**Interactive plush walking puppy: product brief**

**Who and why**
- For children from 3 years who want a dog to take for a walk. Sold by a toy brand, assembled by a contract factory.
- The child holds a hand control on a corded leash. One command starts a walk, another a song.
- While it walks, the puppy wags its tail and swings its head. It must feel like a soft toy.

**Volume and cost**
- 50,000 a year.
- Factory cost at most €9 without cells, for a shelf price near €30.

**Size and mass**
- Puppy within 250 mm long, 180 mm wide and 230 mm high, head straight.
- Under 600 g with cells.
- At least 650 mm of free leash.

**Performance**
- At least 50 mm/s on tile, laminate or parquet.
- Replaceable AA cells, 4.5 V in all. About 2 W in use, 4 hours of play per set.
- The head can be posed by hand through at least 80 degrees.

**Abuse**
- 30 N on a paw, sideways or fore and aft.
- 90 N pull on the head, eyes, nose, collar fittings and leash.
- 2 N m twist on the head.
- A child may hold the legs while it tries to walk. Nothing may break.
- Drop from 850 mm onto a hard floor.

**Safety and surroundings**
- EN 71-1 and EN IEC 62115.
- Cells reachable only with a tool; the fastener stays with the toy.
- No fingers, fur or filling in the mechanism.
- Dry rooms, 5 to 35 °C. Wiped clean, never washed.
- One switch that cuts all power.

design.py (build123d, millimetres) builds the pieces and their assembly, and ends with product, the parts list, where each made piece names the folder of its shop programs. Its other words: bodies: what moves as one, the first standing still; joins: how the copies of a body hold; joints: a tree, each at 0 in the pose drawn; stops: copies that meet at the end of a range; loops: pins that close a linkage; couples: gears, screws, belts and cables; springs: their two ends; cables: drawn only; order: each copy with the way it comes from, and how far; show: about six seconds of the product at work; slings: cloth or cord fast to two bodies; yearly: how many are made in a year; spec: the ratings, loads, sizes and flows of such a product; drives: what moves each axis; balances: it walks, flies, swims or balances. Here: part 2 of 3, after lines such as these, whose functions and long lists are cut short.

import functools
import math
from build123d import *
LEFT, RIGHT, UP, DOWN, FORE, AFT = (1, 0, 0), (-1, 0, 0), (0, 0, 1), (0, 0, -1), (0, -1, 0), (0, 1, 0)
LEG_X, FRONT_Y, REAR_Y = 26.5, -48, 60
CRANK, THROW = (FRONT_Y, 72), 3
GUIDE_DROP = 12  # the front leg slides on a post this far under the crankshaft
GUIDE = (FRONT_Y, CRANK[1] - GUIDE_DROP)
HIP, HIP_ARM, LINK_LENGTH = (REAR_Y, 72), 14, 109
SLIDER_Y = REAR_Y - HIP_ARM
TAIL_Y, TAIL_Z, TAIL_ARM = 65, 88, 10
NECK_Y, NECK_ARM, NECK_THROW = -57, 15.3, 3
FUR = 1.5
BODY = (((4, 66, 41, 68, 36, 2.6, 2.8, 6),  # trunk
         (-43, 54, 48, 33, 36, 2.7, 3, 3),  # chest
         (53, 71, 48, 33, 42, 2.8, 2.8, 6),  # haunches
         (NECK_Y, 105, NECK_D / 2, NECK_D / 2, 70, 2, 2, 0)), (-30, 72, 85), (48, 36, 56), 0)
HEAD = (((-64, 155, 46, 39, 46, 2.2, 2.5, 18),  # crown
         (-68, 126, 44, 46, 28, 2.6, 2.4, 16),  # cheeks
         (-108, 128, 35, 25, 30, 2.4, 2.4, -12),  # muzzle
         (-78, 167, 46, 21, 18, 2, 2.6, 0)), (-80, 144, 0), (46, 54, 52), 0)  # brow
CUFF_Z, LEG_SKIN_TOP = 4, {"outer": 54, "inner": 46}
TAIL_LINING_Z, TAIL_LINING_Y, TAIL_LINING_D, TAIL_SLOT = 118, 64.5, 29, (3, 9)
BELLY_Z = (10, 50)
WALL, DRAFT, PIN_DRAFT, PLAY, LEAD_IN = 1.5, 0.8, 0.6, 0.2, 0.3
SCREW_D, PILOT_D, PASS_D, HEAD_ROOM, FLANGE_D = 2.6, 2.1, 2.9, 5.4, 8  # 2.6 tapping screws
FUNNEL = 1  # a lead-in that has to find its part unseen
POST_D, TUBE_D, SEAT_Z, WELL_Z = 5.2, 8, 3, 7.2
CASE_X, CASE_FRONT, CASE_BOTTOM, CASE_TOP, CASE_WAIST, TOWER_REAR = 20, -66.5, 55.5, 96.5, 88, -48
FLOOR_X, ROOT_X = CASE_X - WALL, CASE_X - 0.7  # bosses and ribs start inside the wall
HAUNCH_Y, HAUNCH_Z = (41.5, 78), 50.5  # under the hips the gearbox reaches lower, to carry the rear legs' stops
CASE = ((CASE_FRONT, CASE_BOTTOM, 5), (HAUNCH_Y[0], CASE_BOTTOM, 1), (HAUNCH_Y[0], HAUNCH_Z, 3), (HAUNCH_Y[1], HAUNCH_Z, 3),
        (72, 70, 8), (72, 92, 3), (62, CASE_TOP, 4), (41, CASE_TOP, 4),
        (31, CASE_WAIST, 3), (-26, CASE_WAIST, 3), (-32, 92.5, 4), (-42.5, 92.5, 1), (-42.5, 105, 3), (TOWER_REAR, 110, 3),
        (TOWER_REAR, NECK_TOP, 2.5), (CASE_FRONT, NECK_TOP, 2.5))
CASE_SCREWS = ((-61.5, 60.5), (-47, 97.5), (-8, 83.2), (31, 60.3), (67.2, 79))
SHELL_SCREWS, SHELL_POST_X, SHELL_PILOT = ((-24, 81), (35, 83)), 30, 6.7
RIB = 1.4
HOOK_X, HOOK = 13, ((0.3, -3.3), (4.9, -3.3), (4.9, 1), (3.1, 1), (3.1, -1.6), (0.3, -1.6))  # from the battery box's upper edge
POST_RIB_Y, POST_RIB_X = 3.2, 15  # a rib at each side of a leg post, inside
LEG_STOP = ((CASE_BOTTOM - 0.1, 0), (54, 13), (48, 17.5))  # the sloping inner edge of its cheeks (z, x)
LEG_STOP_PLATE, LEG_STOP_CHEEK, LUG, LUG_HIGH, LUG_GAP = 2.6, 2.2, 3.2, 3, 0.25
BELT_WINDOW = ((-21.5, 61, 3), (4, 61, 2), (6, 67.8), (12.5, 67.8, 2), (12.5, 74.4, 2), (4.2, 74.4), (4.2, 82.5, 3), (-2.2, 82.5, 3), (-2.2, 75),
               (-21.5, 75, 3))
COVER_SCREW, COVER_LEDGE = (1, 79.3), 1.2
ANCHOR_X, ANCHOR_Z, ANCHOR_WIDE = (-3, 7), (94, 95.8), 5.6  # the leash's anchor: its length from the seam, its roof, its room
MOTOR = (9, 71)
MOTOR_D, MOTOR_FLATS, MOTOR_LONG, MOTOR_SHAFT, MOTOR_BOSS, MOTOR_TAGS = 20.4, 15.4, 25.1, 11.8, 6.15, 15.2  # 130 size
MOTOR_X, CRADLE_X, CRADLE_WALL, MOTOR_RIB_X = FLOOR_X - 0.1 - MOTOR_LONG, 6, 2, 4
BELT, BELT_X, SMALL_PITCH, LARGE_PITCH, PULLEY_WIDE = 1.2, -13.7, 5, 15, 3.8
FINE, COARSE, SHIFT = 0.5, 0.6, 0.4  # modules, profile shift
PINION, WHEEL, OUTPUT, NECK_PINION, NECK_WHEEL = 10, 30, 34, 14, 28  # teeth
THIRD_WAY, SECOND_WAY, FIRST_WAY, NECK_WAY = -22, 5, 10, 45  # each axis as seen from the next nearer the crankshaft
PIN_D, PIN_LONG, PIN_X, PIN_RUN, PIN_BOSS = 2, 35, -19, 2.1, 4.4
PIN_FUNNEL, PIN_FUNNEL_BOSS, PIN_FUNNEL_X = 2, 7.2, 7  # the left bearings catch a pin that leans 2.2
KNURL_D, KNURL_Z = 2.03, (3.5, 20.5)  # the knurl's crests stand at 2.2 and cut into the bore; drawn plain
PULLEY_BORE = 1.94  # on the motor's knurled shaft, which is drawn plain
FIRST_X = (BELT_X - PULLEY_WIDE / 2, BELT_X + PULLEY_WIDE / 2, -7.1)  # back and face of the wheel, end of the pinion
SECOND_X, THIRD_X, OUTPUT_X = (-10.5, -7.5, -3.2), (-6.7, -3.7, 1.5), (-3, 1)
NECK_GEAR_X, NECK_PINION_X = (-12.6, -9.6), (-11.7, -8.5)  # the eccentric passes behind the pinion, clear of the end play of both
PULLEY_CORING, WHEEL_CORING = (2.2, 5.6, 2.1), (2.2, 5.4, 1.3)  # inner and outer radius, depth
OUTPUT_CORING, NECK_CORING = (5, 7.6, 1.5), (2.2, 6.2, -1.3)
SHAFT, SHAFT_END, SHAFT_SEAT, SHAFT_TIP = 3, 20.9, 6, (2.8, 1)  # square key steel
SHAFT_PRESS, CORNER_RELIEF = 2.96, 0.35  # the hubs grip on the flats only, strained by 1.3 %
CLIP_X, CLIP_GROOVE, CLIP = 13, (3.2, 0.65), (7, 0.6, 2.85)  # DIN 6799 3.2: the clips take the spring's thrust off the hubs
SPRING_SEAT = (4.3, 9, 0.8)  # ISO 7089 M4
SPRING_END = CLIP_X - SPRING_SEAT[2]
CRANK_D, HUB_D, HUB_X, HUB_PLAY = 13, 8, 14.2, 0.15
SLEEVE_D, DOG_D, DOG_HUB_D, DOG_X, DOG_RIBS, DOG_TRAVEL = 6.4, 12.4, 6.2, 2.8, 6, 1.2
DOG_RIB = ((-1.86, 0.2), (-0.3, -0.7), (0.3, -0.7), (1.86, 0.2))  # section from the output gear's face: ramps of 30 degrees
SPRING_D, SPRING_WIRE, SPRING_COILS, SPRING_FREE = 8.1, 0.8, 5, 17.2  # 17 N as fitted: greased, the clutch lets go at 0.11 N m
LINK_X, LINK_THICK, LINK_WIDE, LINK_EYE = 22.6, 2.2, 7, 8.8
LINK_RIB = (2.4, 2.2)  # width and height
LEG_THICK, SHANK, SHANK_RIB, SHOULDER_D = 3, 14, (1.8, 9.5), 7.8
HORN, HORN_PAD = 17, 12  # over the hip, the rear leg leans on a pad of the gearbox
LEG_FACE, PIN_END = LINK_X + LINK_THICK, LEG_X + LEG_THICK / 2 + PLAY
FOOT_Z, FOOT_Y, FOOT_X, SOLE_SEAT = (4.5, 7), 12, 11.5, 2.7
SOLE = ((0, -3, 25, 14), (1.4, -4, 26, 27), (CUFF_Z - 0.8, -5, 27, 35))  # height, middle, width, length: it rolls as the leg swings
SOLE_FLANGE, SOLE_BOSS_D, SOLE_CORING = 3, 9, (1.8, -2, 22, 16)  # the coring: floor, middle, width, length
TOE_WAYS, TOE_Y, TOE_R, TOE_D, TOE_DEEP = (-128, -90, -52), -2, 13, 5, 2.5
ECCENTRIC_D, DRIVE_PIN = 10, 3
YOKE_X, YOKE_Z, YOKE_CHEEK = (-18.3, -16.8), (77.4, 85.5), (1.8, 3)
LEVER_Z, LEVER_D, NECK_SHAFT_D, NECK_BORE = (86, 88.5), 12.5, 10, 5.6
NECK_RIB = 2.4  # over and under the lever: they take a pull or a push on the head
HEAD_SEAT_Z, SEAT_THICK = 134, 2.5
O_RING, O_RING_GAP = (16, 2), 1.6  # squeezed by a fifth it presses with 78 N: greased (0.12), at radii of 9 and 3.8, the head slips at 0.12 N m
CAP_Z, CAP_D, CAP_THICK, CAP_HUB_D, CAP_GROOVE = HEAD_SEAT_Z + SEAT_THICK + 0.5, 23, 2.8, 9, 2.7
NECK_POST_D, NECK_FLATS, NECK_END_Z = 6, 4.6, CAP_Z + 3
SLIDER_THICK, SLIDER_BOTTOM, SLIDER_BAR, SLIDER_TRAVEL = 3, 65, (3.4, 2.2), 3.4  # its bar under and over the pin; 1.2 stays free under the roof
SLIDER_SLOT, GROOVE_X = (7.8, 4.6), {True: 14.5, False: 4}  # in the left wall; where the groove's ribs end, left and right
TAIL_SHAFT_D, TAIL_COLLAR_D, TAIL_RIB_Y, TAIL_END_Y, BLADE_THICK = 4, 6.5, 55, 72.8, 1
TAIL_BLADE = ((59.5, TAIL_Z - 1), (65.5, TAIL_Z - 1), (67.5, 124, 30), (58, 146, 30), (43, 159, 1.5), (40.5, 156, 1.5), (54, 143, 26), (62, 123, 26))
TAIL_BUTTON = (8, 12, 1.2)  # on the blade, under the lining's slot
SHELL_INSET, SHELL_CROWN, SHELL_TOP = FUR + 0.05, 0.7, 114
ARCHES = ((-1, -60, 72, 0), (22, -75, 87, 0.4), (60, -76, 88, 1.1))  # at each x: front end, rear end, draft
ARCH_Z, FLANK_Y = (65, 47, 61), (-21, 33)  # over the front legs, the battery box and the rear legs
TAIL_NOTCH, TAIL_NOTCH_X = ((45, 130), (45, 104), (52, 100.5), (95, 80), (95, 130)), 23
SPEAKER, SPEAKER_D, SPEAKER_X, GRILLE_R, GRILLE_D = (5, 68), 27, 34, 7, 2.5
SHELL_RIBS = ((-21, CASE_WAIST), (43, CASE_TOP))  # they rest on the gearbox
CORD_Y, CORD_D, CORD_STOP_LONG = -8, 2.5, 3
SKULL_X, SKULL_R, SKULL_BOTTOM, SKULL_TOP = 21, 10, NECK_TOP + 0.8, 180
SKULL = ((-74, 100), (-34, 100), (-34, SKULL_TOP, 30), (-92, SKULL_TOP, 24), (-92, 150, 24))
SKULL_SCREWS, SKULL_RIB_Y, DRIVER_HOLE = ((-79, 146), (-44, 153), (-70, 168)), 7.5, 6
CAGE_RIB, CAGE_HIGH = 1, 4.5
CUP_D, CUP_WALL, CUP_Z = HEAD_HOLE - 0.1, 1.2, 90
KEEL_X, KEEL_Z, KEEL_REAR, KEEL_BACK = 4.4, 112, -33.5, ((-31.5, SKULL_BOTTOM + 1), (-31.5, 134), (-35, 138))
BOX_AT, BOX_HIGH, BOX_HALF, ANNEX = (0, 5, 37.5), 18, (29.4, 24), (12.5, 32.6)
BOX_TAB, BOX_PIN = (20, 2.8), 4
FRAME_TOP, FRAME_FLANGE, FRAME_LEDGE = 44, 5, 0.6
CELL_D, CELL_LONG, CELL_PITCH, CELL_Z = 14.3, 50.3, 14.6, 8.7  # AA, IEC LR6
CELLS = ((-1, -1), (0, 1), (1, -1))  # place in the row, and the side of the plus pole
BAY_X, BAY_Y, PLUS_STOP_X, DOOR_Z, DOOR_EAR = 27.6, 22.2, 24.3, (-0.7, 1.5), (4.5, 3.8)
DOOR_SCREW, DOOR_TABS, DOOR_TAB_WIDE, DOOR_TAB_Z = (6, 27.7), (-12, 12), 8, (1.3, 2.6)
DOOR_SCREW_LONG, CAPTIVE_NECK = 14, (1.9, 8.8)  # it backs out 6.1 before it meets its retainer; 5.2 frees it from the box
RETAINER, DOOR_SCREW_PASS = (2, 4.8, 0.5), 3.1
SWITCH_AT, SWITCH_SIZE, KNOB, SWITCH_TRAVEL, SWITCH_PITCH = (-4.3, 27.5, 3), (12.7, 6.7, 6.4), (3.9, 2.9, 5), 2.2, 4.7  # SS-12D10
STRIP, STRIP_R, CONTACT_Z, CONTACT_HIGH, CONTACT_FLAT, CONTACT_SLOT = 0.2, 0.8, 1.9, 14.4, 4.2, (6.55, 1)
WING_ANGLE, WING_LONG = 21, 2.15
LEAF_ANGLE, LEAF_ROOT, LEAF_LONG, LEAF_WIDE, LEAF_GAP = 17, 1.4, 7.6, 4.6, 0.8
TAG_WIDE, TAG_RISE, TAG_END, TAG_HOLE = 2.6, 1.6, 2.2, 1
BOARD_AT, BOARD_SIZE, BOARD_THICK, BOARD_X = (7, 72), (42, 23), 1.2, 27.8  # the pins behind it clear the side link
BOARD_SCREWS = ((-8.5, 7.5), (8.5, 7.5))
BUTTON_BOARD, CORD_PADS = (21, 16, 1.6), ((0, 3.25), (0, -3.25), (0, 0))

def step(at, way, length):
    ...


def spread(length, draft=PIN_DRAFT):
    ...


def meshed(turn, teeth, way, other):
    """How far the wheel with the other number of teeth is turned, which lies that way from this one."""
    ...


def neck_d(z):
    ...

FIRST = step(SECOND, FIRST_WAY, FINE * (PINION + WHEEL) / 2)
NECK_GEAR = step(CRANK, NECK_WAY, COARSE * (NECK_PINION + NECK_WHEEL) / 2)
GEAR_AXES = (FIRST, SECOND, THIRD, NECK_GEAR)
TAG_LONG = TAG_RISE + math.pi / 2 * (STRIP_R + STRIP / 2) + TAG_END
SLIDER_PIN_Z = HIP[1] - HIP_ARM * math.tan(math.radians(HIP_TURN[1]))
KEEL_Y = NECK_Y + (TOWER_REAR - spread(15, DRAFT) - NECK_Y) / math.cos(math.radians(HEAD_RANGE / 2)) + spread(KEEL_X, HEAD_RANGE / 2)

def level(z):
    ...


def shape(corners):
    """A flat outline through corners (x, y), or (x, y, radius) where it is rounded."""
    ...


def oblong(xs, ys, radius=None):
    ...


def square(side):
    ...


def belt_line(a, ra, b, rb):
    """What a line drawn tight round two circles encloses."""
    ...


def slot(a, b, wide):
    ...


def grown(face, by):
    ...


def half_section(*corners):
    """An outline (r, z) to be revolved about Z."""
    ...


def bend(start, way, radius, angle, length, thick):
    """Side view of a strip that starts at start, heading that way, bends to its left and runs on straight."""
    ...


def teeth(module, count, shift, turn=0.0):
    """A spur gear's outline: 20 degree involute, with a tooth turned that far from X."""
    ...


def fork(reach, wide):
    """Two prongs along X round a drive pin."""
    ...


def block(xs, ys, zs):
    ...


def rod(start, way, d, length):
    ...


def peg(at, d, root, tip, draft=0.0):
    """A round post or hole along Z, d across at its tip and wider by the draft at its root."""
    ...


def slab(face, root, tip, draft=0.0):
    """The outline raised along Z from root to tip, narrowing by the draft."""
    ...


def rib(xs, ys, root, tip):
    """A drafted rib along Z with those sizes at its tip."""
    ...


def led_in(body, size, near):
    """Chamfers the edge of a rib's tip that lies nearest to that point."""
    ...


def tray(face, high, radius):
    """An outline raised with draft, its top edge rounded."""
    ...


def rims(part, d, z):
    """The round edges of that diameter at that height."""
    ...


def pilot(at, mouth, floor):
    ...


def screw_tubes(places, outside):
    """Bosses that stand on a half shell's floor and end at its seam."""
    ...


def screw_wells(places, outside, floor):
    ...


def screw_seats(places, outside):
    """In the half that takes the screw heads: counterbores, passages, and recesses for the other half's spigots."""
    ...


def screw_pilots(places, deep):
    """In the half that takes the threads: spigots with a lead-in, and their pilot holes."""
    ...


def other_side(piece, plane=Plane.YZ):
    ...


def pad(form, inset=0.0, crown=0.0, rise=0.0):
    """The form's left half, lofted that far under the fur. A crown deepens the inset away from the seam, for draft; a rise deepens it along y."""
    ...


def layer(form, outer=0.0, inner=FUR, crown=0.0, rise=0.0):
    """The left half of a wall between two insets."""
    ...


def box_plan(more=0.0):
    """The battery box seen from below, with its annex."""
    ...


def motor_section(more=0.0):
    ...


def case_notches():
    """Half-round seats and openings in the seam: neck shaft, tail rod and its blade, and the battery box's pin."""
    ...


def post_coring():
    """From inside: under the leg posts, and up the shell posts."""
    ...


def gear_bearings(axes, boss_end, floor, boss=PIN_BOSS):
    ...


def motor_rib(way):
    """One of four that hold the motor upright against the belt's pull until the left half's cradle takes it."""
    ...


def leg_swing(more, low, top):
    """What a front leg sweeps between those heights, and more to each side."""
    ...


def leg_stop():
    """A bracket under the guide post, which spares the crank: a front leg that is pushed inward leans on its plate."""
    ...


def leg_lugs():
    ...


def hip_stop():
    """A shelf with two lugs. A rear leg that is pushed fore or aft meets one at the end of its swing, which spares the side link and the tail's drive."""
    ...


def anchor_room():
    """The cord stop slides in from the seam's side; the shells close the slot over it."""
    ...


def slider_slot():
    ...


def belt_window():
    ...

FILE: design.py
def case_half(left):
    with BuildPart() as case:
        extrude(shape(CASE), CASE_X, taper=DRAFT)
        fillet(case.faces().sort_by(Axis.Z)[-1].edges(), 2)
        add(hip_stop())
        add(tray(grown(shape(CASE), -WALL), FLOOR_X, 0.6), mode=Mode.SUBTRACT)
        for edge, way in ((-BOX_HALF[1], -1), (ANNEX[1], 1)):  # hooks for the battery box's tabs
            extrude(shape([(BOX_AT[1] + edge + way * y, CASE_BOTTOM + z) for y, z in HOOK]), HOOK_X, taper=PIN_DRAFT)
        add(screw_tubes(CASE_SCREWS, CASE_X))

        # Ribs that carry the leg posts' bending into the walls
        walls = tray(grown(shape(CASE), -WALL / 2), CASE_X - WALL / 2, 1.3)
        for post, top in ((FRONT_Y, CRANK[1] - 3.8), (REAR_Y, CASE_TOP)):
            for y in (post - POST_RIB_Y, post + POST_RIB_Y):
                add(rib((y - RIB / 2, y + RIB / 2), (HAUNCH_Z, top), CASE_X, POST_RIB_X) & walls)

        # Inside: crank bearing, lower neck bearing, front tail bearing, groove for the tail slider
        add(peg(CRANK, HUB_D + 2.2, ROOT_X, FLOOR_X - WALL))
        add(rib((CASE_FRONT + 1, NECK_Y + 9), (LEVER_Z[1] + 0.3, LEVER_Z[1] + 0.3 + NECK_RIB), ROOT_X, 0))
        add(rib((TAIL_RIB_Y, TAIL_RIB_Y + RIB), (TAIL_Z - 5, CASE_TOP - 1), ROOT_X, 0))
        mouth = SLIDER_THICK / 2 + 0.15 + spread(FLOOR_X - GROOVE_X[left])
        for s in (1, -1):
            side = rib(sorted(SLIDER_Y + s * y for y in (mouth, mouth + RIB)), (SLIDER_BOTTOM - 4, CASE_TOP - 1.3), ROOT_X, GROOVE_X[left])
            add(led_in(side, FUNNEL - 0.1, (SLIDER_Y, TAIL_Z - 10)))
        add(rod((NECK_Y, LEVER_Z[1], 0), (0, 1, 0), NECK_SHAFT_D + PLAY, NECK_RIB + 1), mode=Mode.SUBTRACT)
        add(rod((TAIL_RIB_Y - 1, TAIL_Z, 0), (1, 0, 0), TAIL_SHAFT_D + PLAY, 4), mode=Mode.SUBTRACT)

        # Outside: leg posts with their shoulders, the stop and the pad that the legs lean on, and posts for the shell
        add([leg_stop(), *leg_lugs()])
        add(slab(leg_swing(LUG - LEG_STOP_CHEEK + spread(LEG_FACE), 44, CASE_BOTTOM - 0.1), 0, LEG_FACE - LEG_STOP_PLATE, PIN_DRAFT), mode=Mode.SUBTRACT)
        extrude(Plane.YZ.offset(FRONT_Y) * shape((*LEG_STOP, (40, LEG_STOP[-1][1]), (40, 0))), SHANK + 1, both=True, mode=Mode.SUBTRACT)
        add(rib((REAR_Y - 4, REAR_Y + 4), (HIP[1] + HORN_PAD - RIB / 2, HIP[1] + HORN_PAD + RIB / 2), ROOT_X, LEG_FACE))
        for at in (GUIDE, HIP):
            add([peg(at, SHOULDER_D, ROOT_X, LEG_FACE, 1), peg(at, POST_D - 0.05, CASE_X, PIN_END, PIN_DRAFT)])
            add(pilot(at, PIN_END, CASE_X + 1), mode=Mode.SUBTRACT)
        for at in SHELL_SCREWS:
            add([peg(at, SHOULDER_D - 0.6, ROOT_X, SHELL_POST_X - 1.2, 1), peg(at, POST_D, ROOT_X, SHELL_POST_X, PIN_DRAFT)])
        chamfer(rims(case, POST_D - 0.05, PIN_END) + rims(case, POST_D, SHELL_POST_X), LEAD_IN)

        if left:
            # A ledge that carries the neck shaft, the motor's cradle, the board's posts, a slot for the tail slider's pin
            boss_end = PIN_FUNNEL_X
            gear_bearings(GEAR_AXES, boss_end, PIN_X + PIN_LONG + 2 * PLAY, PIN_FUNNEL_BOSS)
            add(rib((CASE_FRONT + 1, NECK_Y + 5), (LEVER_Z[0] - PLAY - NECK_RIB, LEVER_Z[0] - PLAY), ROOT_X, 0))
            add(Pos(MOTOR) * slab(motor_section(PLAY + CRADLE_WALL), ROOT_X, CRADLE_X, PIN_DRAFT))
            extrude(level(CRADLE_X - 0.5) * Pos(MOTOR) * motor_section(0.22), FLOOR_X - CRADLE_X + 0.5, taper=PIN_DRAFT, mode=Mode.SUBTRACT)
            extrude(level(CRADLE_X - 0.1) * Pos(MOTOR) * motor_section(FUNNEL + 0.3), FUNNEL + 0.3, taper=45, mode=Mode.SUBTRACT)
            board_posts = [(BOARD_AT[0] + y, BOARD_AT[1] + z) for y, z in BOARD_SCREWS]
            add([peg(at, POST_D, ROOT_X, BOARD_X, PIN_DRAFT) for at in board_posts])
            add([pilot(at, BOARD_X, CASE_X) for at in board_posts], mode=Mode.SUBTRACT)
            with BuildSketch(level(FLOOR_X - 1)), Locations(MOTOR):
                RectangleRounded(MOTOR_TAGS + 2.8, MOTOR_BOSS + 0.45, 1.5)
            extrude(amount=WALL + 2, mode=Mode.SUBTRACT)
            add(slider_slot(), mode=Mode.SUBTRACT)
            screw_seats(CASE_SCREWS, CASE_X)
        else:
            # The neck yoke slides on one gear boss and one post; ribs hold the motor's face, flats and rear side
            boss_end = -YOKE_X[1] - PLAY
            gear_bearings(GEAR_AXES[1:], boss_end, 0.1 - PIN_X)
            add(peg(SHELL_SCREWS[0], POST_D, ROOT_X, boss_end))
            for s in (1, -1):
                add(rib((MOTOR[0] - 0.8, MOTOR[0] + 0.8), sorted(MOTOR[1] + s * z for z in (4.6, 9.6)), ROOT_X, 0.1 - MOTOR_X))
            add([motor_rib(way) for way in (-90, 0, 90)])

            # The belt's window, with a ledge and a boss for its cover
            with BuildSketch(level(FLOOR_X)):
                add(grown(shape(BELT_WINDOW), COVER_LEDGE))
                add(grown(shape(BELT_WINDOW), -0.8), mode=Mode.SUBTRACT)
            extrude(amount=-COVER_LEDGE)
            add([slab(oblong((COVER_SCREW[0] - 3, COVER_SCREW[0] + 3), (COVER_SCREW[1], COVER_SCREW[1] + 3)), FLOOR_X, FLOOR_X - COVER_LEDGE),
                 peg(COVER_SCREW, POST_D, FLOOR_X, FLOOR_X - 7.5, PIN_DRAFT)])
            add([belt_window(), peg(COVER_SCREW, PILOT_D, FLOOR_X, FLOOR_X - 8)], mode=Mode.SUBTRACT)

            # The leash's anchor stands on the wall over a screw tube, and reaches past the seam
            sides = (CORD_Y - ANCHOR_WIDE / 2 - WALL, CORD_Y + ANCHOR_WIDE / 2 + WALL)
            extrude(oblong(sides, (CASE_WAIST - 1, ANCHOR_Z[1])), ANCHOR_X[1], taper=PIN_DRAFT)
            extrude(oblong(sides, (CASE_WAIST + PLAY, ANCHOR_Z[1])), ANCHOR_X[0])
            add(anchor_room(), mode=Mode.SUBTRACT)
            screw_pilots(CASE_SCREWS, 6)
            add(screw_wells(CASE_SCREWS, CASE_X, WELL_Z), mode=Mode.SUBTRACT)
        add([*post_coring(), *(pilot(at, SHELL_POST_X, SHELL_POST_X - SHELL_PILOT) for at in SHELL_SCREWS)], mode=Mode.SUBTRACT)
        with Locations(Pos(*CRANK, CASE_X)):
            Hole((HUB_D + HUB_PLAY) / 2, 5)
        chamfer(rims(case, PIN_RUN, boss_end), PIN_FUNNEL if left else LEAD_IN)
        chamfer(rims(case, HUB_D + HUB_PLAY, CASE_X), LEAD_IN)
        add(case_notches(), mode=Mode.SUBTRACT)
    return case.part


def make_gearbox_left():
    return case_half(left=True)


def make_gearbox_right():
    return other_side(case_half(left=False), Plane.XY)


def make_belt_cover():
    """It carries the pulley gear's outer bearing, and the rib inside the belt's loop that takes the belt's pull on the motor."""
    boss_end = -YOKE_X[1] - PLAY
    with BuildPart() as cover:
        extrude(level(FLOOR_X) * grown(shape(BELT_WINDOW), -0.1), WALL, UP)
        gear_bearings([FIRST], boss_end, 0.1 - PIN_X)
        chamfer(rims(cover, PIN_RUN, boss_end), LEAD_IN)
        add(motor_rib(180))
        with Locations((*COVER_SCREW, CASE_X)):
            Hole(PASS_D / 2)
        with Locations((*MOTOR, CASE_X)):
            Hole((PIN_D + 1) / 2)
    return other_side(cover.part, Plane.XY)


def make_motor():
    with BuildPart() as motor:
        extrude(motor_section(), MOTOR_LONG)
        with BuildSketch(level(-1.6)):
            Circle(MOTOR_BOSS / 2)
        extrude(amount=MOTOR_LONG + 3.7)
        with BuildSketch(level(MOTOR_LONG)), GridLocations(MOTOR_TAGS, 0, 2, 1):
            Rectangle(0.4, 2)
        extrude(amount=3.2)
        Hole(PIN_D / 2 + 0.02, MOTOR_LONG)
    return motor.part


def make_motor_shaft():
    with BuildPart() as shaft:
        with BuildSketch(level(-MOTOR_SHAFT)):
            Circle(PIN_D / 2)
        extrude(amount=MOTOR_SHAFT + MOTOR_LONG - 0.05)
    return shaft.part


def sheave(pitch):
    """A pulley for the square belt."""
    groove, rim, side = (pitch - BELT) / 2, pitch / 2 + 1, PULLEY_WIDE / 2
    flank = ((0, side), (rim, side), (rim, 1), (groove, BELT / 2 + 0.1))
    return half_section(*((r, BELT_X - z) for r, z in flank), *((r, BELT_X + z) for r, z in reversed(flank)))


def coring(face, inner, outer, depth):
    """A ring-shaped recess in a wheel's face."""
    return half_section((inner, face), (outer, face), (outer - 0.2, face + depth), (inner + 0.2, face + depth))


def bore(wheel, d, mouth):
    Hole(d / 2)
    chamfer(rims(wheel, d, mouth), 0.2)


def make_motor_pulley():
    hub_end = BELT_X + 4.5
    with BuildPart() as pulley:
        revolve(sheave(SMALL_PITCH))
        with BuildSketch(level(FIRST_X[1])):
            Circle(2.3)
        extrude(amount=hub_end - FIRST_X[1])
        add(peg((0, 0), PULLEY_BORE, FIRST_X[0], hub_end), mode=Mode.SUBTRACT)
        chamfer(rims(pulley, PULLEY_BORE, hub_end), LEAD_IN)
    return pulley.part


def make_belt():
    with BuildPart() as belt:
        with BuildSketch():
            add(belt_line(MOTOR, (SMALL_PITCH + BELT) / 2, FIRST, (LARGE_PITCH + BELT) / 2))
            add(belt_line(MOTOR, (SMALL_PITCH - BELT) / 2 - 0.03, FIRST, (LARGE_PITCH - BELT) / 2 - 0.03), mode=Mode.SUBTRACT)
        extrude(amount=BELT / 2, both=True)
    return belt.part


def make_pulley_gear():
    back, face, end = FIRST_X
    with BuildPart() as gear:
        revolve(sheave(LARGE_PITCH))
        revolve(coring(back, *PULLEY_CORING), mode=Mode.SUBTRACT)
        extrude(level(face) * teeth(FINE, PINION, SHIFT), end - face, UP)
        bore(gear, PIN_D, end)
    return gear.part


def compound_gear(module, back, face, end):
    with BuildPart() as gear:
        extrude(level(back) * teeth(FINE, WHEEL, -SHIFT), face - back, UP)
        revolve(coring(back, *WHEEL_CORING), mode=Mode.SUBTRACT)
        extrude(level(face) * teeth(module, PINION, SHIFT), end - face, UP)
        bore(gear, PIN_D, end)
    return gear.part


def make_second_gear():
    return compound_gear(FINE, *SECOND_X)


def make_third_gear():
    return compound_gear(COARSE, *THIRD_X)


def make_gear_pin():
    r, knurl = PIN_D / 2, KNURL_D / 2
    with BuildPart() as pin:
        revolve(half_section((0, 0), (r, 0), (r, KNURL_Z[0]), (knurl, KNURL_Z[0]), (knurl, KNURL_Z[1]), (r, KNURL_Z[1]), (r, PIN_LONG), (0, PIN_LONG)))
        chamfer(rims(pin, PIN_D, 0) + rims(pin, PIN_D, PIN_LONG), 0.2)
    return pin.part


def dog_ribs(inner, outer, mode):
    """The clutch's radial ribs; their sloping flanks ride over when the legs are held."""
    one = Solid.extrude(Plane.YZ.offset(inner) * Pos(0, OUTPUT_X[1]) * shape(DOG_RIB), (outer - inner, 0, 0))
    with PolarLocations(0, DOG_RIBS):
        add(one, mode=mode)


def make_output_gear():
    back, face = OUTPUT_X
    with BuildPart() as gear:
        extrude(level(back) * teeth(COARSE, OUTPUT, -SHIFT), face - back, UP)
        revolve(coring(back, *OUTPUT_CORING), mode=Mode.SUBTRACT)
        dog_ribs(2.5, DOG_D / 2, Mode.SUBTRACT)
        Hole((SLEEVE_D + HUB_PLAY) / 2)
    return gear.part


def make_clutch_dog():
    face, end, hub = OUTPUT_X[1] + 0.1, SPRING_END - DOG_TRAVEL, DOG_HUB_D / 2
    with BuildPart() as dog:
        revolve(half_section((0, face), (DOG_D / 2, face), (DOG_D / 2, DOG_X), (hub + spread(end - DOG_X), DOG_X), (hub, end), (0, end)))
        chamfer(rims(dog, DOG_HUB_D, end), LEAD_IN)
        dog_ribs(SLEEVE_D / 2 + 0.4, DOG_D / 2 - 0.3, Mode.ADD)
        extrude(square(SHAFT + 0.15), SHAFT_SEAT, mode=Mode.SUBTRACT)
        extrude(level(SPRING_END) * square(SHAFT + 0.3), SHAFT_SEAT - SPRING_END, taper=PIN_DRAFT, mode=Mode.SUBTRACT)
    return dog.part


def make_clutch_spring():
    with BuildPart() as spring:
        with BuildSketch():
            Circle(SPRING_D / 2)
            Circle(SPRING_D / 2 - SPRING_WIRE, mode=Mode.SUBTRACT)
        extrude(amount=SPRING_END - DOG_X)
    return spring.part


def washer(bore, outside, thick):
    with BuildPart() as part:
        with BuildSketch():
            Circle(outside / 2)
            Circle(bore / 2, mode=Mode.SUBTRACT)
        extrude(amount=thick)
    return part.part


def make_spring_seat():
    return washer(*SPRING_SEAT)


def make_shaft_clip():
    outside, thick, gap = CLIP
    with BuildPart() as clip:
        add(washer(CLIP_GROOVE[0], outside, thick))
        extrude(oblong((0, outside), (-gap / 2, gap / 2)), thick, mode=Mode.SUBTRACT)
    return clip.part


def press_hole(start, end):
    """A square hole for the crankshaft, its corners relieved by rounds."""
    with BuildPart() as hole:
        with BuildSketch(level(start)):
            Rectangle(SHAFT_PRESS, SHAFT_PRESS)
            with GridLocations(SHAFT_PRESS - CORNER_RELIEF, SHAFT_PRESS - CORNER_RELIEF, 2, 2):
                Circle(CORNER_RELIEF)
        extrude(amount=end - start)
    return hole.part


def make_neck_pinion():
    """Its back bears on a clip; its hub is the shoulder, and its sleeve the bearing, on which the output gear slips."""
    (back, face), sleeve_end = NECK_PINION_X, OUTPUT_X[1] - PLAY
    with BuildPart() as pinion:
        extrude(level(back) * teeth(COARSE, NECK_PINION, SHIFT), face - back, UP)
        add([peg((0, 0), HUB_D, face, OUTPUT_X[0], PIN_DRAFT), peg((0, 0), SLEEVE_D - 0.03, OUTPUT_X[0], sleeve_end, 0.5)])
        add(peg((0, 0), CLIP[0], back, -CLIP_X))
        add(press_hole(-CLIP_X, -SHAFT_SEAT), mode=Mode.SUBTRACT)
        extrude(level(OUTPUT_X[1]) * oblong(*[(-SHAFT / 2 - 0.28, SHAFT / 2 + 0.28)] * 2, 0.5), -SHAFT_SEAT - OUTPUT_X[1], taper=PIN_DRAFT, mode=Mode.SUBTRACT)
        chamfer(rims(pinion, SLEEVE_D - 0.03, sleeve_end), LEAD_IN)
    return pinion.part


def make_neck_gear():
    back, face = NECK_GEAR_X
    with BuildPart() as gear:
        extrude(level(back) * teeth(COARSE, NECK_WHEEL, -SHIFT, meshed(0, NECK_PINION, NECK_WAY, NECK_WHEEL)), face - back, UP)
        revolve(coring(face, *NECK_CORING), mode=Mode.SUBTRACT)
        add(peg((0, NECK_THROW), ECCENTRIC_D - 0.05, back, YOKE_X[1] + 0.3, PIN_DRAFT))
        add(peg((0, NECK_THROW + 1.2), 4.6, YOKE_X[1], back, 1), mode=Mode.SUBTRACT)
        bore(gear, PIN_D, face)
    return gear.part


def make_crankshaft():
    with BuildPart() as shaft:
        with BuildSketch():
            Rectangle(SHAFT, SHAFT)
        extrude(amount=SHAFT_END, both=True)
        (tip, long), (groove, wide) = SHAFT_TIP, CLIP_GROOVE
        for s in (1, -1):
            revolve(half_section((tip / 2, s * SHAFT_END), (tip / 2 + long, s * SHAFT_END), (tip / 2 + long, s * (SHAFT_END - long))), mode=Mode.SUBTRACT)
            revolve(Plane.XZ * oblong((groove / 2, SHAFT), (s * CLIP_X, s * (CLIP_X + wide))), mode=Mode.SUBTRACT)
    return shaft.part


def make_crank():
    """The front leg, which the guide post's screw holds, keeps it from leaving the shaft."""
    (back, face), hub = (CASE_X + PLAY, LINK_X - PLAY), HUB_D - 0.08
    with BuildPart() as crank:
        revolve(half_section((0, HUB_X), (hub / 2, HUB_X), (hub / 2 + spread(back - HUB_X, 0.5), back), (CRANK_D / 2, back), (CRANK_D / 2, face), (0, face)))
        add(peg((0, -THROW), POST_D - 0.05, face, PIN_END, 0.5))
        chamfer(rims(crank, hub, HUB_X) + rims(crank, POST_D - 0.05, PIN_END), LEAD_IN)
        add(press_hole(HUB_X, SHAFT_END + 0.1), mode=Mode.SUBTRACT)
        with Locations((0, -THROW, PIN_END)):
            Hole(PILOT_D / 2, 6.5)
    return crank.part


def make_neck_yoke():
    """The eccentric runs between two cheeks; the pin at the front swings the neck shaft's fork."""
    (y, _), (post, _), (low, top), (thick, high) = NECK_GEAR, SHELL_SCREWS[0], YOKE_Z, YOKE_CHEEK
    front, rear, waist, cheek = NECK_Y - 2, post + 7.6, top - 5.5, ECCENTRIC_D / 2 + 0.1
    with BuildPart() as yoke:
        with BuildSketch(level(YOKE_X[0])):
            add(shape(((front, waist), (y - 9, waist), (y - 7.5, low), (y + 7.5, low), (y + 8.5, low - 0.9),
                       (rear, low - 0.9, 2), (rear, top, 2), (front, top))))
            for at, wide in ((NECK_GEAR, PIN_BOSS), (SHELL_SCREWS[0], POST_D)):
                with Locations(at):
                    SlotCenterToCenter(2 * NECK_THROW + PLAY, wide + 0.25, mode=Mode.SUBTRACT)
        extrude(amount=YOKE_X[1] - YOKE_X[0])
        with BuildSketch(level(YOKE_X[1])):
            add([oblong((y + s * cheek, y + s * (cheek + thick)), YOKE_Z) for s in (1, -1)])
            add(oblong((front, NECK_Y + 2), (top - 3, top)))
        extrude(amount=high)
        add(rod((NECK_Y, top - 0.5, -NECK_ARM), (0, 1, 0), DRIVE_PIN, LEVER_Z[1] - top + 0.5))
    return yoke.part


def neck_bore():
    return peg((0, 0), NECK_BORE, LEVER_Z[0], HEAD_SEAT_Z - 3.5, PIN_DRAFT)


def make_neck_shaft():
    (low, high), shoulder, post = LEVER_Z, neck_d(HEAD_SEAT_Z) / 2, NECK_POST_D - 0.1
    with BuildPart() as shaft:
        revolve(half_section((0, low), (LEVER_D / 2, low), (LEVER_D / 2, high), (NECK_SHAFT_D / 2, high), (shoulder, HEAD_SEAT_Z), (0, HEAD_SEAT_Z)))
        add(peg((0, 0), post, HEAD_SEAT_Z, NECK_END_Z, 0.5))
        chamfer(rims(shaft, post, NECK_END_Z), 0.5)
        with BuildSketch(level(CAP_Z - 0.1)), GridLocations(NECK_FLATS + 2, 0, 2, 1):  # flats for the friction cap
            Rectangle(2, NECK_POST_D)
        extrude(amount=NECK_END_Z - CAP_Z + 0.1, mode=Mode.SUBTRACT)
        extrude(level(low) * Rot(Z=180) * fork(NECK_ARM, 4.5), high - low)
        add([neck_bore(), pilot((0, 0), NECK_END_Z, HEAD_SEAT_Z - 4)], mode=Mode.SUBTRACT)
    return shaft.part


def make_friction_cap():
    """It is keyed on the neck shaft's flats and screwed down on its end: that sets the ring's squeeze, and no slip reaches the screw."""
    ring, roof, r = sum(O_RING) / 2, HEAD_SEAT_Z + SEAT_THICK + O_RING_GAP, CAP_D / 2
    top, hub = CAP_Z + CAP_THICK, CAP_HUB_D / 2
    with BuildPart() as cap:
        revolve(half_section((0, CAP_Z), (r, CAP_Z), (r - 0.1, top), (hub + 0.5, top), (hub, NECK_END_Z + WALL), (0, NECK_END_Z + WALL)))
        revolve(Plane.XZ * oblong((ring - CAP_GROOVE / 2, ring + CAP_GROOVE / 2), (CAP_Z, roof)), mode=Mode.SUBTRACT)
        with BuildSketch(level(CAP_Z)):
            Circle((NECK_POST_D + 0.1) / 2)
            Rectangle(NECK_FLATS + 0.1, NECK_POST_D + 1, mode=Mode.INTERSECT)
        extrude(amount=NECK_END_Z - CAP_Z, mode=Mode.SUBTRACT)
        chamfer(cap.faces().sort_by(Axis.Z)[:2].sort_by(SortBy.AREA)[-1].inner_wires()[0].edges(), LEAD_IN)
        with Locations((0, 0, NECK_END_Z)):
            Hole(PASS_D / 2)
    return cap.part


def make_tail_slider():
    half = FLOOR_X - PLAY
    with BuildPart() as slider:
        with BuildSketch():
            add(oblong((-half, half), (SLIDER_BOTTOM, TAIL_Z + SLIDER_BAR[1]), 1))
            add(oblong((4.8 - half, half - 4.8), (SLIDER_BOTTOM + 4, TAIL_Z - SLIDER_BAR[0]), 3), mode=Mode.SUBTRACT)
        extrude(amount=SLIDER_THICK / 2, both=True)
        chamfer([edge for face in slider.faces().filter_by(Axis.Z) for edge in face.outer_wire().edges()], 0.5)
        with BuildSketch(Plane.YZ.offset(half - 1)), Locations((SLIDER_PIN_Z, 0)):  # the pin that the rear leg lifts
            Circle((DRIVE_PIN - 0.05) / 2)
        extrude(amount=PIN_END - half + 1)
        chamfer(slider.faces().sort_by(Axis.X)[-1].edges(), 0.5)
        add(peg((TAIL_ARM, TAIL_Z), DRIVE_PIN - 0.1, 0, SLIDER_Y - TAIL_RIB_Y + 0.8, 0.5))  # the pin in the tail rod's fork
    return slider.part


def make_tail_rod():
    """Its blade is a thin leaf: a hand bends the tail aside before the drive pins are strained."""
    shoulder = TAIL_RIB_Y - PLAY
    front = shoulder - 4
    with BuildPart() as tail:
        extrude(shape(TAIL_BLADE), BLADE_THICK / 2, both=True)
        add(rod((front, TAIL_Z, 0), (1, 0, 0), TAIL_SHAFT_D, TAIL_END_Y - front))
        add([rod((y, TAIL_Z, 0), (1, 0, 0), TAIL_COLLAR_D, WALL) for y in (shoulder - WALL, TAIL_RIB_Y + RIB + PLAY)])
        wide, long, thick = TAIL_BUTTON
        button = oblong((TAIL_LINING_Y - long / 2, TAIL_LINING_Y + long / 2), (TAIL_LINING_Z - thick, TAIL_LINING_Z))
        add([slab(button, 0, s * wide / 2, PIN_DRAFT) for s in (1, -1)])
        prongs = Plane((front + 3, TAIL_Z, 0), x_dir=UP, z_dir=(-1, 0, 0)) * slab(fork(TAIL_ARM, 3.5), 0, 3)
        add(prongs & slab(oblong((front - 0.15, front + 3.15), (TAIL_Z - 10, TAIL_Z + 10)), 0, TAIL_ARM + 4, 1))
    return tail.part


# ---------------------------------------------------------------- Legs
def make_side_link():
    with BuildPart() as link:
        with BuildSketch():
            add(slot((0, 0), (LINK_LENGTH, 0), LINK_WIDE))
            with Locations((0, 0), (LINK_LENGTH, 0)):
                Circle(LINK_EYE / 2)
            Circle((POST_D + 0.25) / 2, mode=Mode.SUBTRACT)
        extrude(amount=LINK_THICK)
        with BuildSketch():  # a rib against buckling; it starts clear of the crank's disc
            add(slot((CRANK_D / 2 + THROW + LINK_RIB[0], 0), (LINK_LENGTH, 0), LINK_RIB[0]))
            with Locations((LINK_LENGTH, 0)):
                Circle(POST_D / 2)
        extrude(amount=-LINK_RIB[1])
        add(peg((LINK_LENGTH, 0), POST_D - 0.05, 0, PIN_END - LINK_X, 0.5))
        chamfer(rims(link, POST_D - 0.05, PIN_END - LINK_X), LEAD_IN)
        with Locations((LINK_LENGTH, 0)):
            Hole(PILOT_D / 2)
    return link.part


def sole_pilot():
    return rod((0, FOOT_Z[0] - 1, 0), (0, 1, 0), PILOT_D, 7.8)


def leg_frame(pivot, top):
    """A channel that is deepest up to the pivot's height, with its foot and the boss for the sole's screw."""
    ankle, (rib_wide, rib_high), round_end = FOOT_Z[0] + 1, SHANK_RIB, top - SHANK / 2
    plan = Plane.XZ * slab(oblong((-FOOT_Y, FOOT_Y), (-FOOT_X, FOOT_X), 7), -10, 0)
    side_view = Plane.YZ * slab(shape(((0, 0), (top, 0), (top, 1), (pivot, rib_high), (0, rib_high))), -SHANK, SHANK)
    with BuildPart() as leg:
        with BuildSketch():
            add(oblong((-SHANK / 2, SHANK / 2), (ankle, round_end)))
            with Locations((0, round_end)):
                Circle(SHANK / 2)
        extrude(amount=LEG_THICK / 2, both=True)
        add([slab(oblong((s * SHANK / 2, s * (SHANK / 2 - rib_wide)), (ankle, round_end)), 0, rib_high, PIN_DRAFT) & side_view for s in (1, -1)])
        add([slab(oblong((-FOOT_Y - 1, FOOT_Y + 1), FOOT_Z), 0, way * (FOOT_X + 0.5), DRAFT) & plan for way in (1, -1)])
        add(rod((0, ankle, 0), (0, 1, 0), POST_D, 7))
        add(sole_pilot(), mode=Mode.SUBTRACT)
    return leg.part


def make_front_leg():
    pin = CRANK[1] - THROW
    with BuildPart() as leg:
        add(leg_frame(pin - GUIDE_DROP + THROW, pin + SHANK / 2))
        with BuildSketch():
            with Locations((0, pin)):
                Circle((POST_D + PLAY) / 2)
            with Locations((0, pin - GUIDE_DROP)):
                SlotCenterToCenter(2 * THROW + 0.6, POST_D + PLAY, rotation=90)
        extrude(amount=LEG_THICK, both=True, mode=Mode.SUBTRACT)
    return leg.part


def make_rear_leg_right():
    with BuildPart() as leg:
        add(leg_frame(HIP[1] + 2, HIP[1] + HORN))
        with Locations((0, HIP[1]), (0, HIP[1] - HIP_ARM)):
            Hole((POST_D + PLAY) / 2)
    return leg.part


def make_rear_leg_left():
    """It has the slotted arm that lifts the tail slider."""
    with BuildPart() as leg:
        add(make_rear_leg_right())
        with BuildSketch():
            add(belt_line((0, HIP[1]), SHANK / 2 - 0.5, (-HIP_ARM - 1, HIP[1]), 3.8))
            add(slot((0.4 - HIP_ARM, HIP[1]), (-HIP_ARM - 1, HIP[1]), DRIVE_PIN + PLAY), mode=Mode.SUBTRACT)
            add(oblong((1 - SHANK / 2, SHANK), (0, HIP[1] + HORN)), mode=Mode.SUBTRACT)
        extrude(amount=LEG_THICK / 2, both=True)
    return leg.part


def sole_coring():
    """From above, round the screw's boss."""
    floor, y, wide, long = SOLE_CORING
    with BuildPart() as recess:
        for z, more in ((floor, 0), (CUFF_Z, 2 * spread(CUFF_Z - floor, 3))):
            with BuildSketch(level(z)), Locations((0, y)):
                Ellipse((wide + more) / 2, (long + more) / 2)
        loft(ruled=True)
        add(peg((0, 0), SOLE_BOSS_D, floor, CUFF_Z, 3), mode=Mode.SUBTRACT)
    return recess.part


def make_sole():
    """Hard and smooth, as the returning paws slide on the floor; its wide tread steadies the waddle. The cuff is sewn through its thin flange."""
    flange_z, flange_y, *size = SOLE[-1]
    with BuildPart() as sole:
        for z, y, wide, long in SOLE:
            with BuildSketch(level(z)), Locations((0, y)):
                Ellipse(wide / 2, long / 2)
        loft(ruled=True)
        with BuildSketch(level(flange_z)), Locations((0, flange_y)):
            Ellipse(*(span / 2 + SOLE_FLANGE for span in size))
        extrude(amount=CUFF_Z - flange_z)
        add(sole_coring(), mode=Mode.SUBTRACT)
        with BuildSketch(level(CUFF_Z)):
            Circle(SOLE_BOSS_D / 2)
        extrude(amount=FOOT_Z[0] - CUFF_Z)
        extrude(level(CUFF_Z) * oblong((-4, 4), (-FOOT_Y - PLAY - WALL, -FOOT_Y - PLAY)), FOOT_Z[1] - 0.5 - CUFF_Z)  # a fence against turning
        add([peg(step((0, TOE_Y), way, TOE_R), TOE_D, 0, TOE_DEEP, 10) for way in TOE_WAYS], mode=Mode.SUBTRACT)
        with Locations(Rot(X=180)):
            CounterBoreHole(PASS_D / 2, HEAD_ROOM / 2, SOLE_SEAT)
    return sole.part


# ---------------------------------------------------------------- Shells
def belly_opening():
    """Arches for the legs and the opening for the battery box; it widens outward."""
    def outline(x, front, rear, more):
        (first, middle, last), start, end = (z + more for z in ARCH_Z), FLANK_Y[0] + more, FLANK_Y[1] - more
        corners = ((front, 0), (front, first), (start, first), (start, middle), (end, middle), (end, last), (rear, last), (rear, 0))
        return Wire.make_polygon([(x, y, z) for y, z in corners])

    return Solid.make_loft([outline(*row) for row in ARCHES], ruled=True)


def seam_openings():
    """For the neck, the tail and the cord."""
    return [Plane.YZ * slab(oblong((NECK_Y - 43, NECK_Y + 42), (SHELL_TOP, 200)), -1, 40, 1),
            Plane.YZ * slab(shape(TAIL_NOTCH), -1, TAIL_NOTCH_X, 1),
            peg((0, CORD_Y), CORD_D + 0.1, 90, 105)]


def shell_wells():
    return [Plane.YZ * well for well in screw_wells(SHELL_SCREWS, 59, SHELL_POST_X + 2)]

def shell_half(left):
    with BuildPart() as bosses:
        add([Plane.YZ * peg(at, TUBE_D, 50, SHELL_POST_X - 1, DRAFT) for at in SHELL_SCREWS])
        with BuildSketch(Plane.YZ.offset(SHELL_POST_X)), Locations(*SHELL_SCREWS):  # sockets for the gearbox's posts
            Circle((POST_D + 0.3) / 2)
        extrude(amount=-2, mode=Mode.SUBTRACT)
        add([Plane.YZ * rib((y - RIB / 2, y + RIB / 2), (z + PLAY, SHELL_TOP), 50, 0) for y, z in SHELL_RIBS])
        if not left:
            r, lip = SPEAKER_D / 2, SPEAKER_X - 2.5
            seat = half_section((r + 0.15, lip), (r + 1.3, lip), (r + 1.6, 45), (r - 1.5, 45), (r - 1.2, SPEAKER_X), (r + 0.1, SPEAKER_X))
            revolve(Plane.YZ * Pos(SPEAKER) * seat, Axis((0, *SPEAKER), LEFT))
        add(pad(BODY, SHELL_INSET + WALL / 2, SHELL_CROWN), mode=Mode.INTERSECT)
    with BuildPart() as shell:
        add(layer(BODY, SHELL_INSET, SHELL_INSET + WALL, SHELL_CROWN))
        add([belly_opening(), *seam_openings()], mode=Mode.SUBTRACT)
        add(bosses.part)
        add(shell_wells(), mode=Mode.SUBTRACT)
        with Locations(Plane.YZ.offset(SHELL_POST_X)), Locations(*SHELL_SCREWS):
            Hole(PASS_D / 2, 3)
        if not left:
            grille = (SPEAKER, *(step(SPEAKER, way, GRILLE_R) for way in range(0, 360, 60)))
            add([Plane.YZ * peg(at, GRILLE_D, 60, SPEAKER_X - 1, 0.5) for at in grille], mode=Mode.SUBTRACT)
    return shell.part


def make_torso_shell_left():
    return shell_half(left=True)


def make_torso_shell_right():
    return other_side(shell_half(left=False))


def skull_form(inset=0.0):
    return tray(grown(shape(SKULL), -inset), SKULL_X - inset, SKULL_R - inset)


def over(z):
    """All that lies above that height, with draft."""
    return slab(oblong((-130, 0), (z, 230)), 0, 45, PIN_DRAFT)


def skull_notches():
    """For the neck shaft, and for the driver that tightens the friction cap once the skull sits on the neck."""
    return [rod((NECK_Y, SKULL_BOTTOM - 1, 0), (0, 1, 0), neck_d(SKULL_BOTTOM) + PLAY, 3.5), rod((NECK_Y, SKULL_TOP - 5, 0), (0, 1, 0), DRIVER_HOLE, 7)]


def neck_cup():
    """It turns over the neck and shuts the filling in; the head's fur is glued round its skirt, and is not sewn to the body's."""
    drum = rod((NECK_Y, CUP_Z, 0), (0, 1, 0), CUP_D, 40) & slab(oblong((-130, 0), (0, SKULL_BOTTOM + WALL + 0.2)), 0, 45, PIN_DRAFT)
    return drum & Plane.YZ.to_local_coords(pad(HEAD, FUR / 2))


def cup_room():
    """It widens downward."""
    return Plane.YZ.to_local_coords(peg((0, NECK_Y), CUP_D - 2 * CUP_WALL - 2 * spread(SKULL_BOTTOM - CUP_Z), CUP_Z - 20, SKULL_BOTTOM, PIN_DRAFT))


def keel():
    """It hangs behind the gearbox's tower and meets it at both ends of the head's range, so no hand's force reaches the neck drive."""
    whole = slab(oblong((-KEEL_X, KEEL_X), (KEEL_Y, KEEL_REAR)), SKULL_BOTTOM + 0.5, KEEL_Z, PIN_DRAFT)
    return Plane.YZ.to_local_coords(whole.split(Plane.YZ))


def keel_web():
    return shape(((KEEL_Y, KEEL_BACK[0][1]), *KEEL_BACK, (KEEL_Y, KEEL_BACK[-1][1])))


def skull_half(left):
    shelf = HEAD_SEAT_Z + SEAT_THICK
    with BuildPart() as skull:
        extrude(shape(SKULL), SKULL_X, taper=DRAFT)
        fillet(skull.faces().sort_by(Axis.Z)[-1].edges(), SKULL_R)
        add(over(SKULL_BOTTOM + 0.5), mode=Mode.INTERSECT)
        add(neck_cup())
        add(cup_room(), mode=Mode.SUBTRACT)
        add([keel(), slab(keel_web(), 0, KEEL_X, PIN_DRAFT)])
        add(skull_form(WALL) & over(SKULL_BOTTOM + WALL), mode=Mode.SUBTRACT)
        add(screw_tubes(SKULL_SCREWS, SKULL_X))

        # A shelf lies on the neck shaft's shoulder, under the friction ring; two ribs tie it to the floor
        add(rib((NECK_Y - 45, NECK_Y + 30), (HEAD_SEAT_Z + spread(SKULL_X) / 4, shelf - spread(SKULL_X) / 2), SKULL_X, 0) & skull_form(WALL / 2))
        for y in (NECK_Y - SKULL_RIB_Y, NECK_Y + SKULL_RIB_Y):
            add(rib((y - RIB / 2, y + RIB / 2), (SKULL_BOTTOM + 1, HEAD_SEAT_Z + 1), SKULL_X, 0) & skull_form(WALL / 2))

        # A cage that keeps the loose friction cap over the shelf's hole while the skull is lowered on the neck
        cage, heights = CAP_D / 2 + 2 * PLAY, (shelf - 1, CAP_Z + CAGE_HIGH)
        add([rib(sorted(NECK_Y + s * y for y in (cage, cage + CAGE_RIB)), heights, SKULL_X - 1, 0) for s in (1, -1)])
        add(rib((NECK_Y - CAGE_RIB / 2, NECK_Y + CAGE_RIB / 2), heights, SKULL_X - 1, cage))
        add([*skull_notches(), rod((NECK_Y, HEAD_SEAT_Z - 1, 0), (0, 1, 0), NECK_POST_D + PLAY, SEAT_THICK + 2)], mode=Mode.SUBTRACT)
        if left:
            ramp = shape(((shelf - 0.6, 0), (shelf + 0.4, 0), (shelf + 0.4, 1.5)))  # it slides under the loose ring
            extrude(Plane.YZ.offset(NECK_Y) * ramp, CAP_D / 2, both=True, mode=Mode.SUBTRACT)
            screw_seats(SKULL_SCREWS, SKULL_X)
        else:
            screw_pilots(SKULL_SCREWS, 6)
            add(screw_wells(SKULL_SCREWS, SKULL_X, WELL_Z), mode=Mode.SUBTRACT)
    return skull.part


def make_skull_left():
    return skull_half(left=True)


def make_skull_right():
    return other_side(skull_half(left=False), Plane.XY)


# ---------------------------------------------------------------- Battery box
def bay_outline():
    """At the roof: room for three cells, with a slot for a terminal and one for a bridge at each end."""
    half, deep = CONTACT_SLOT
    back, lip = BAY_X - deep, BAY_X - deep - 1.3

    def pocket(first, last):
        side = ((lip, half - 1.8), (back, half - 1.8), (back, half), (BAY_X, half))
        return [*((x, first - y) for x, y in side), *((x, last + y) for x, y in reversed(side))]

    end = [(lip, -BAY_Y), *pocket(-CELL_PITCH, 0), *pocket(CELL_PITCH, CELL_PITCH), (lip, BAY_Y)]
    return shape(end + [(-x, -y) for x, y in end])


def door_outline(more=0.0):
    (u, v), x, y, (ear, end) = DOOR_SCREW, BAY_X + 0.1 + more, BAY_Y + 0.1 + more, (size + more for size in DOOR_EAR)
    return shape(((-x, -y, 0.6), (x, -y, 0.6), (x, y, 0.6), (u + ear, y), (u + ear, v + end, 3), (u - ear, v + end, 3), (u - ear, y), (-x, y, 0.6)))


def tab_slots():
    half = DOOR_TAB_WIDE / 2 + PLAY
    return [block((x - half, x + half), (-BOX_HALF[1] - 30, 0.3 - BAY_Y), (DOOR_TAB_Z[0] - 0.1, DOOR_TAB_Z[1] + 1)) for x in DOOR_TABS]


def annex_room():
    """Open from above: the room for the switch, and a notch at each side for its wires."""
    (x, y), (_, wires, floor), top = ANNEX, SWITCH_AT, BOX_HIGH + 0.5
    return [slab(oblong((RIB - x, x - RIB), (BOX_HALF[1] - 0.3, y - 1.3), 0.8), top, floor, PIN_DRAFT),
            slab(oblong((-x - 1, x + 1), (wires - 1.6, wires + 1.6)), top, BOX_HIGH - 6, 3)]


def make_battery_box():
    (_, y), (_, annex_y), (tab_wide, tab_long), roof = BOX_HALF, ANNEX, BOX_TAB, BOX_HIGH - WALL
    neck_end, tip = DOOR_Z[0] + CAPTIVE_NECK[1], DOOR_Z[0] + DOOR_SCREW_LONG
    with BuildPart() as box:
        extrude(level(BOX_HIGH) * shape(box_plan()), -BOX_HIGH, taper=PIN_DRAFT)

        # Tabs for the gearbox's hooks, ramped at their ends, and the pin that its seam locates
        half = tab_wide / 2
        tab = shape(((-half, BOX_HIGH), (-half, roof + 0.8), (2 - half, roof), (half - 2, roof), (half, roof + 0.8), (half, BOX_HIGH)))
        for start in (1 - y, annex_y + tab_long):
            extrude(Plane.XZ.offset(-start) * tab, tab_long + 1, FORE)
        add(peg((0, 0), BOX_PIN, roof + 0.5, BOX_HIGH + RIB))

        # The bay for AA cells (IEC LR6), ribs between them, and a slit for each contact's tag
        extrude(level(-1) * grown(bay_outline(), spread(roof + 1)), roof + 1, taper=PIN_DRAFT, mode=Mode.SUBTRACT)
        add([rib((-20, 20), (s * CELL_PITCH / 2 - 0.5, s * CELL_PITCH / 2 + 0.5), roof + 0.5, roof - 3) for s in (1, -1)])
        with BuildSketch(level(roof - 1)), Locations(*((s * (BAY_X - 0.5), s * at) for s in (1, -1) for at in (CELL_PITCH, -CELL_PITCH / 2))):
            Rectangle(1, TAG_WIDE + 0.4)
        extrude(amount=WALL + 2, mode=Mode.SUBTRACT)

        # A stop for each cell's shoulder, so that its nub cannot flatten the leaf in a fall
        for k, end in CELLS:
            add(rib(sorted((end * PLUS_STOP_X, end * (BAY_X - 1.5))), (k * CELL_PITCH + 5.1, k * CELL_PITCH + 6.6), roof + 0.5, 5))

        # The annex, with the door screw's boss and the switch's window
        add(annex_room(), mode=Mode.SUBTRACT)
        add([peg(DOOR_SCREW, POST_D, 2, tip + 2, PIN_DRAFT),
             rib((DOOR_SCREW[0] - RIB / 2, DOOR_SCREW[0] + RIB / 2), (y - 0.8, annex_y - 0.8), 2, tip + 1.8)])
        with BuildSketch(), Locations(SWITCH_AT[:2]):
            Rectangle(KNOB[0] + SWITCH_TRAVEL + 0.8, KNOB[1] + 0.6)
        extrude(amount=SWITCH_AT[2] + 1, mode=Mode.SUBTRACT)

        # The door's rebate
        extrude(door_outline(PLAY), DOOR_Z[1], mode=Mode.SUBTRACT)
        add(tab_slots(), mode=Mode.SUBTRACT)

        # For the door's screw: a recess for its retainer, room for its thread when it is undone, and the pilot hole
        add([peg(DOOR_SCREW, RETAINER[1] + 0.3, 0, DOOR_Z[1] + RETAINER[2] + 0.05), peg(DOOR_SCREW, DOOR_SCREW_PASS, 0, neck_end - 0.1, PIN_DRAFT),
             pilot(DOOR_SCREW, 0, tip + 0.7)], mode=Mode.SUBTRACT)
    return box.part


def frame_opening():
    return Pos(BOX_AT) * slab(shape(box_plan(0.05)), BOX_HIGH, BELLY_Z[0] - BOX_AT[2], PIN_DRAFT)


def make_belly_frame():
    """It is glued round the battery box and reaches down to the fur, which is glued to its flange: no gap is left round the window."""
    (x, y), (annex_x, annex_y), at = BOX_HALF, ANNEX, Pos(BOX_AT[:2])
    with BuildPart() as wall:
        extrude(level(BELLY_Z[0]) * at * shape(box_plan(WALL + 0.1)), FRAME_TOP - BELLY_Z[0], taper=PIN_DRAFT)
        add(frame_opening(), mode=Mode.SUBTRACT)
        chamfer(wall.faces().sort_by(Axis.Z)[-1].inner_wires()[0].edges(), LEAD_IN)
        for half, face, way in ((x - 9, -y, 1), (annex_x - 3, annex_y, -1)):  # ledges that stop on the box's rim
            ledge = sorted(face + way * more for more in (-0.5, 0.2 + FRAME_LEDGE))
            add(at * rib((-half, half), ledge, BELLY_Z[0] + 10, BOX_AT[2]))
        add(pad(BODY, FUR + WALL / 2), mode=Mode.INTERSECT)
    with BuildPart() as frame:
        add(layer(BODY, FUR + 0.05, FUR + WALL))
        extrude(level(BELLY_Z[0]) * at * shape(box_plan(FRAME_FLANGE)), BELLY_Z[1] - BELLY_Z[0], mode=Mode.INTERSECT)
        add(frame_opening(), mode=Mode.SUBTRACT)
        add(wall.part)
        mirror(about=Plane.YZ)
    return frame.part


def make_battery_door():
    with BuildPart() as door:
        extrude(level(DOOR_Z[0]) * door_outline(), DOOR_Z[1] - DOOR_Z[0])
        with BuildSketch(level(DOOR_TAB_Z[0])):
            add([oblong((x - DOOR_TAB_WIDE / 2, x + DOOR_TAB_WIDE / 2), (0.3 - BOX_HALF[1], 2 - BAY_Y)) for x in DOOR_TABS])
        extrude(amount=DOOR_TAB_Z[1] - DOOR_TAB_Z[0])
        with Locations(DOOR_SCREW):
            Hole(PASS_D / 2)
    return door.part


def leaf_window():
    """Height of the leaf's window over the contact's lower edge."""
    return LEAF_ROOT + math.radians(LEAF_ANGLE) * (STRIP_R + STRIP / 2) + LEAF_LONG + LEAF_GAP


def contact(leaves, hole, straight=False):
    """A plate with a lanced leaf for each cell. Its bent wings guide it in the box's slots; its tag passes the roof and is bent over there."""
    half, window = leaves[-1] + CONTACT_FLAT, LEAF_WIDE / 2 + LEAF_GAP
    with BuildPart() as plate:
        with BuildSketch():
            add(oblong((-half, half), (0, CONTACT_HIGH)))
            add([oblong((x - window, x + window), (LEAF_ROOT, leaf_window())) for x in leaves], mode=Mode.SUBTRACT)
        extrude(amount=STRIP)
        wing = extrude(Plane.XZ * bend((half, 0), 0, STRIP_R, WING_ANGLE, WING_LONG, STRIP), CONTACT_HIGH, (0, 1, 0))
        mirror(wing, about=Plane.YZ)
        for x in leaves:
            extrude(Plane.YZ.offset(x) * bend((LEAF_ROOT, 0), 0, STRIP_R, LEAF_ANGLE, LEAF_LONG, STRIP), LEAF_WIDE / 2, both=True)
        root = CONTACT_HIGH + TAG_RISE
        extrude(oblong((-TAG_WIDE / 2, TAG_WIDE / 2), (CONTACT_HIGH, CONTACT_HIGH + TAG_LONG if straight else root)), STRIP)
        if straight:
            eye = Pos(0, CONTACT_HIGH + TAG_LONG - TAG_END / 2)
        else:
            eye = Pos(0, root + STRIP_R, -STRIP_R - TAG_END / 2) * Rot(X=90)
            extrude(Plane.YZ * bend((root, -STRIP), 0, STRIP_R, 90, TAG_END, STRIP).mirror(Plane.XZ), TAG_WIDE / 2, both=True)
        if hole:
            with Locations(eye):
                Hole(TAG_HOLE / 2, 2 * STRIP)
    return plate.part


def make_bridge_contact(straight=False):
    return contact((-CELL_PITCH / 2, CELL_PITCH / 2), False, straight)


def make_terminal_contact(straight=False):
    return contact((0,), True, straight)


def make_cell():
    r, can, nub = CELL_D / 2, CELL_LONG - 1.2, 2.55
    with BuildPart() as cell:
        revolve(half_section((0, 0), (r - 0.4, 0), (r, 0.5), (r, can - 0.5), (r - 0.4, can), (nub, can), (nub, CELL_LONG), (0, CELL_LONG)))
    return cell.part


def make_power_switch():
    with BuildPart() as switch:
        with BuildSketch():
            Rectangle(*SWITCH_SIZE[:2])
        extrude(amount=SWITCH_SIZE[2])
        with BuildSketch(level(SWITCH_SIZE[2])), GridLocations(SWITCH_PITCH, 0, 3, 1):
            Rectangle(1.3, 0.8)
        extrude(amount=5.5)
        with BuildSketch():
            Rectangle(KNOB[0] + SWITCH_TRAVEL + 0.1, KNOB[1] + 0.1)
        extrude(amount=2.05, mode=Mode.SUBTRACT)
    return switch.part


def make_switch_knob():
    with BuildPart() as knob:
        with BuildSketch(level(2)):
            Rectangle(*KNOB[:2])
        extrude(amount=-2 - KNOB[2])
    return knob.part


# ---------------------------------------------------------------- Electrics and screws
def make_main_board():
    with BuildPart() as board:
        with BuildSketch():
            Rectangle(*BOARD_SIZE)
            with Locations(*BOARD_SCREWS):
                Circle(PASS_D / 2, mode=Mode.SUBTRACT)
        extrude(amount=BOARD_THICK)
    return board.part


def make_button_board():
    with BuildPart() as board:
        with BuildSketch():
            Rectangle(*BUTTON_BOARD[:2])
        extrude(amount=BUTTON_BOARD[2])
    return board.part
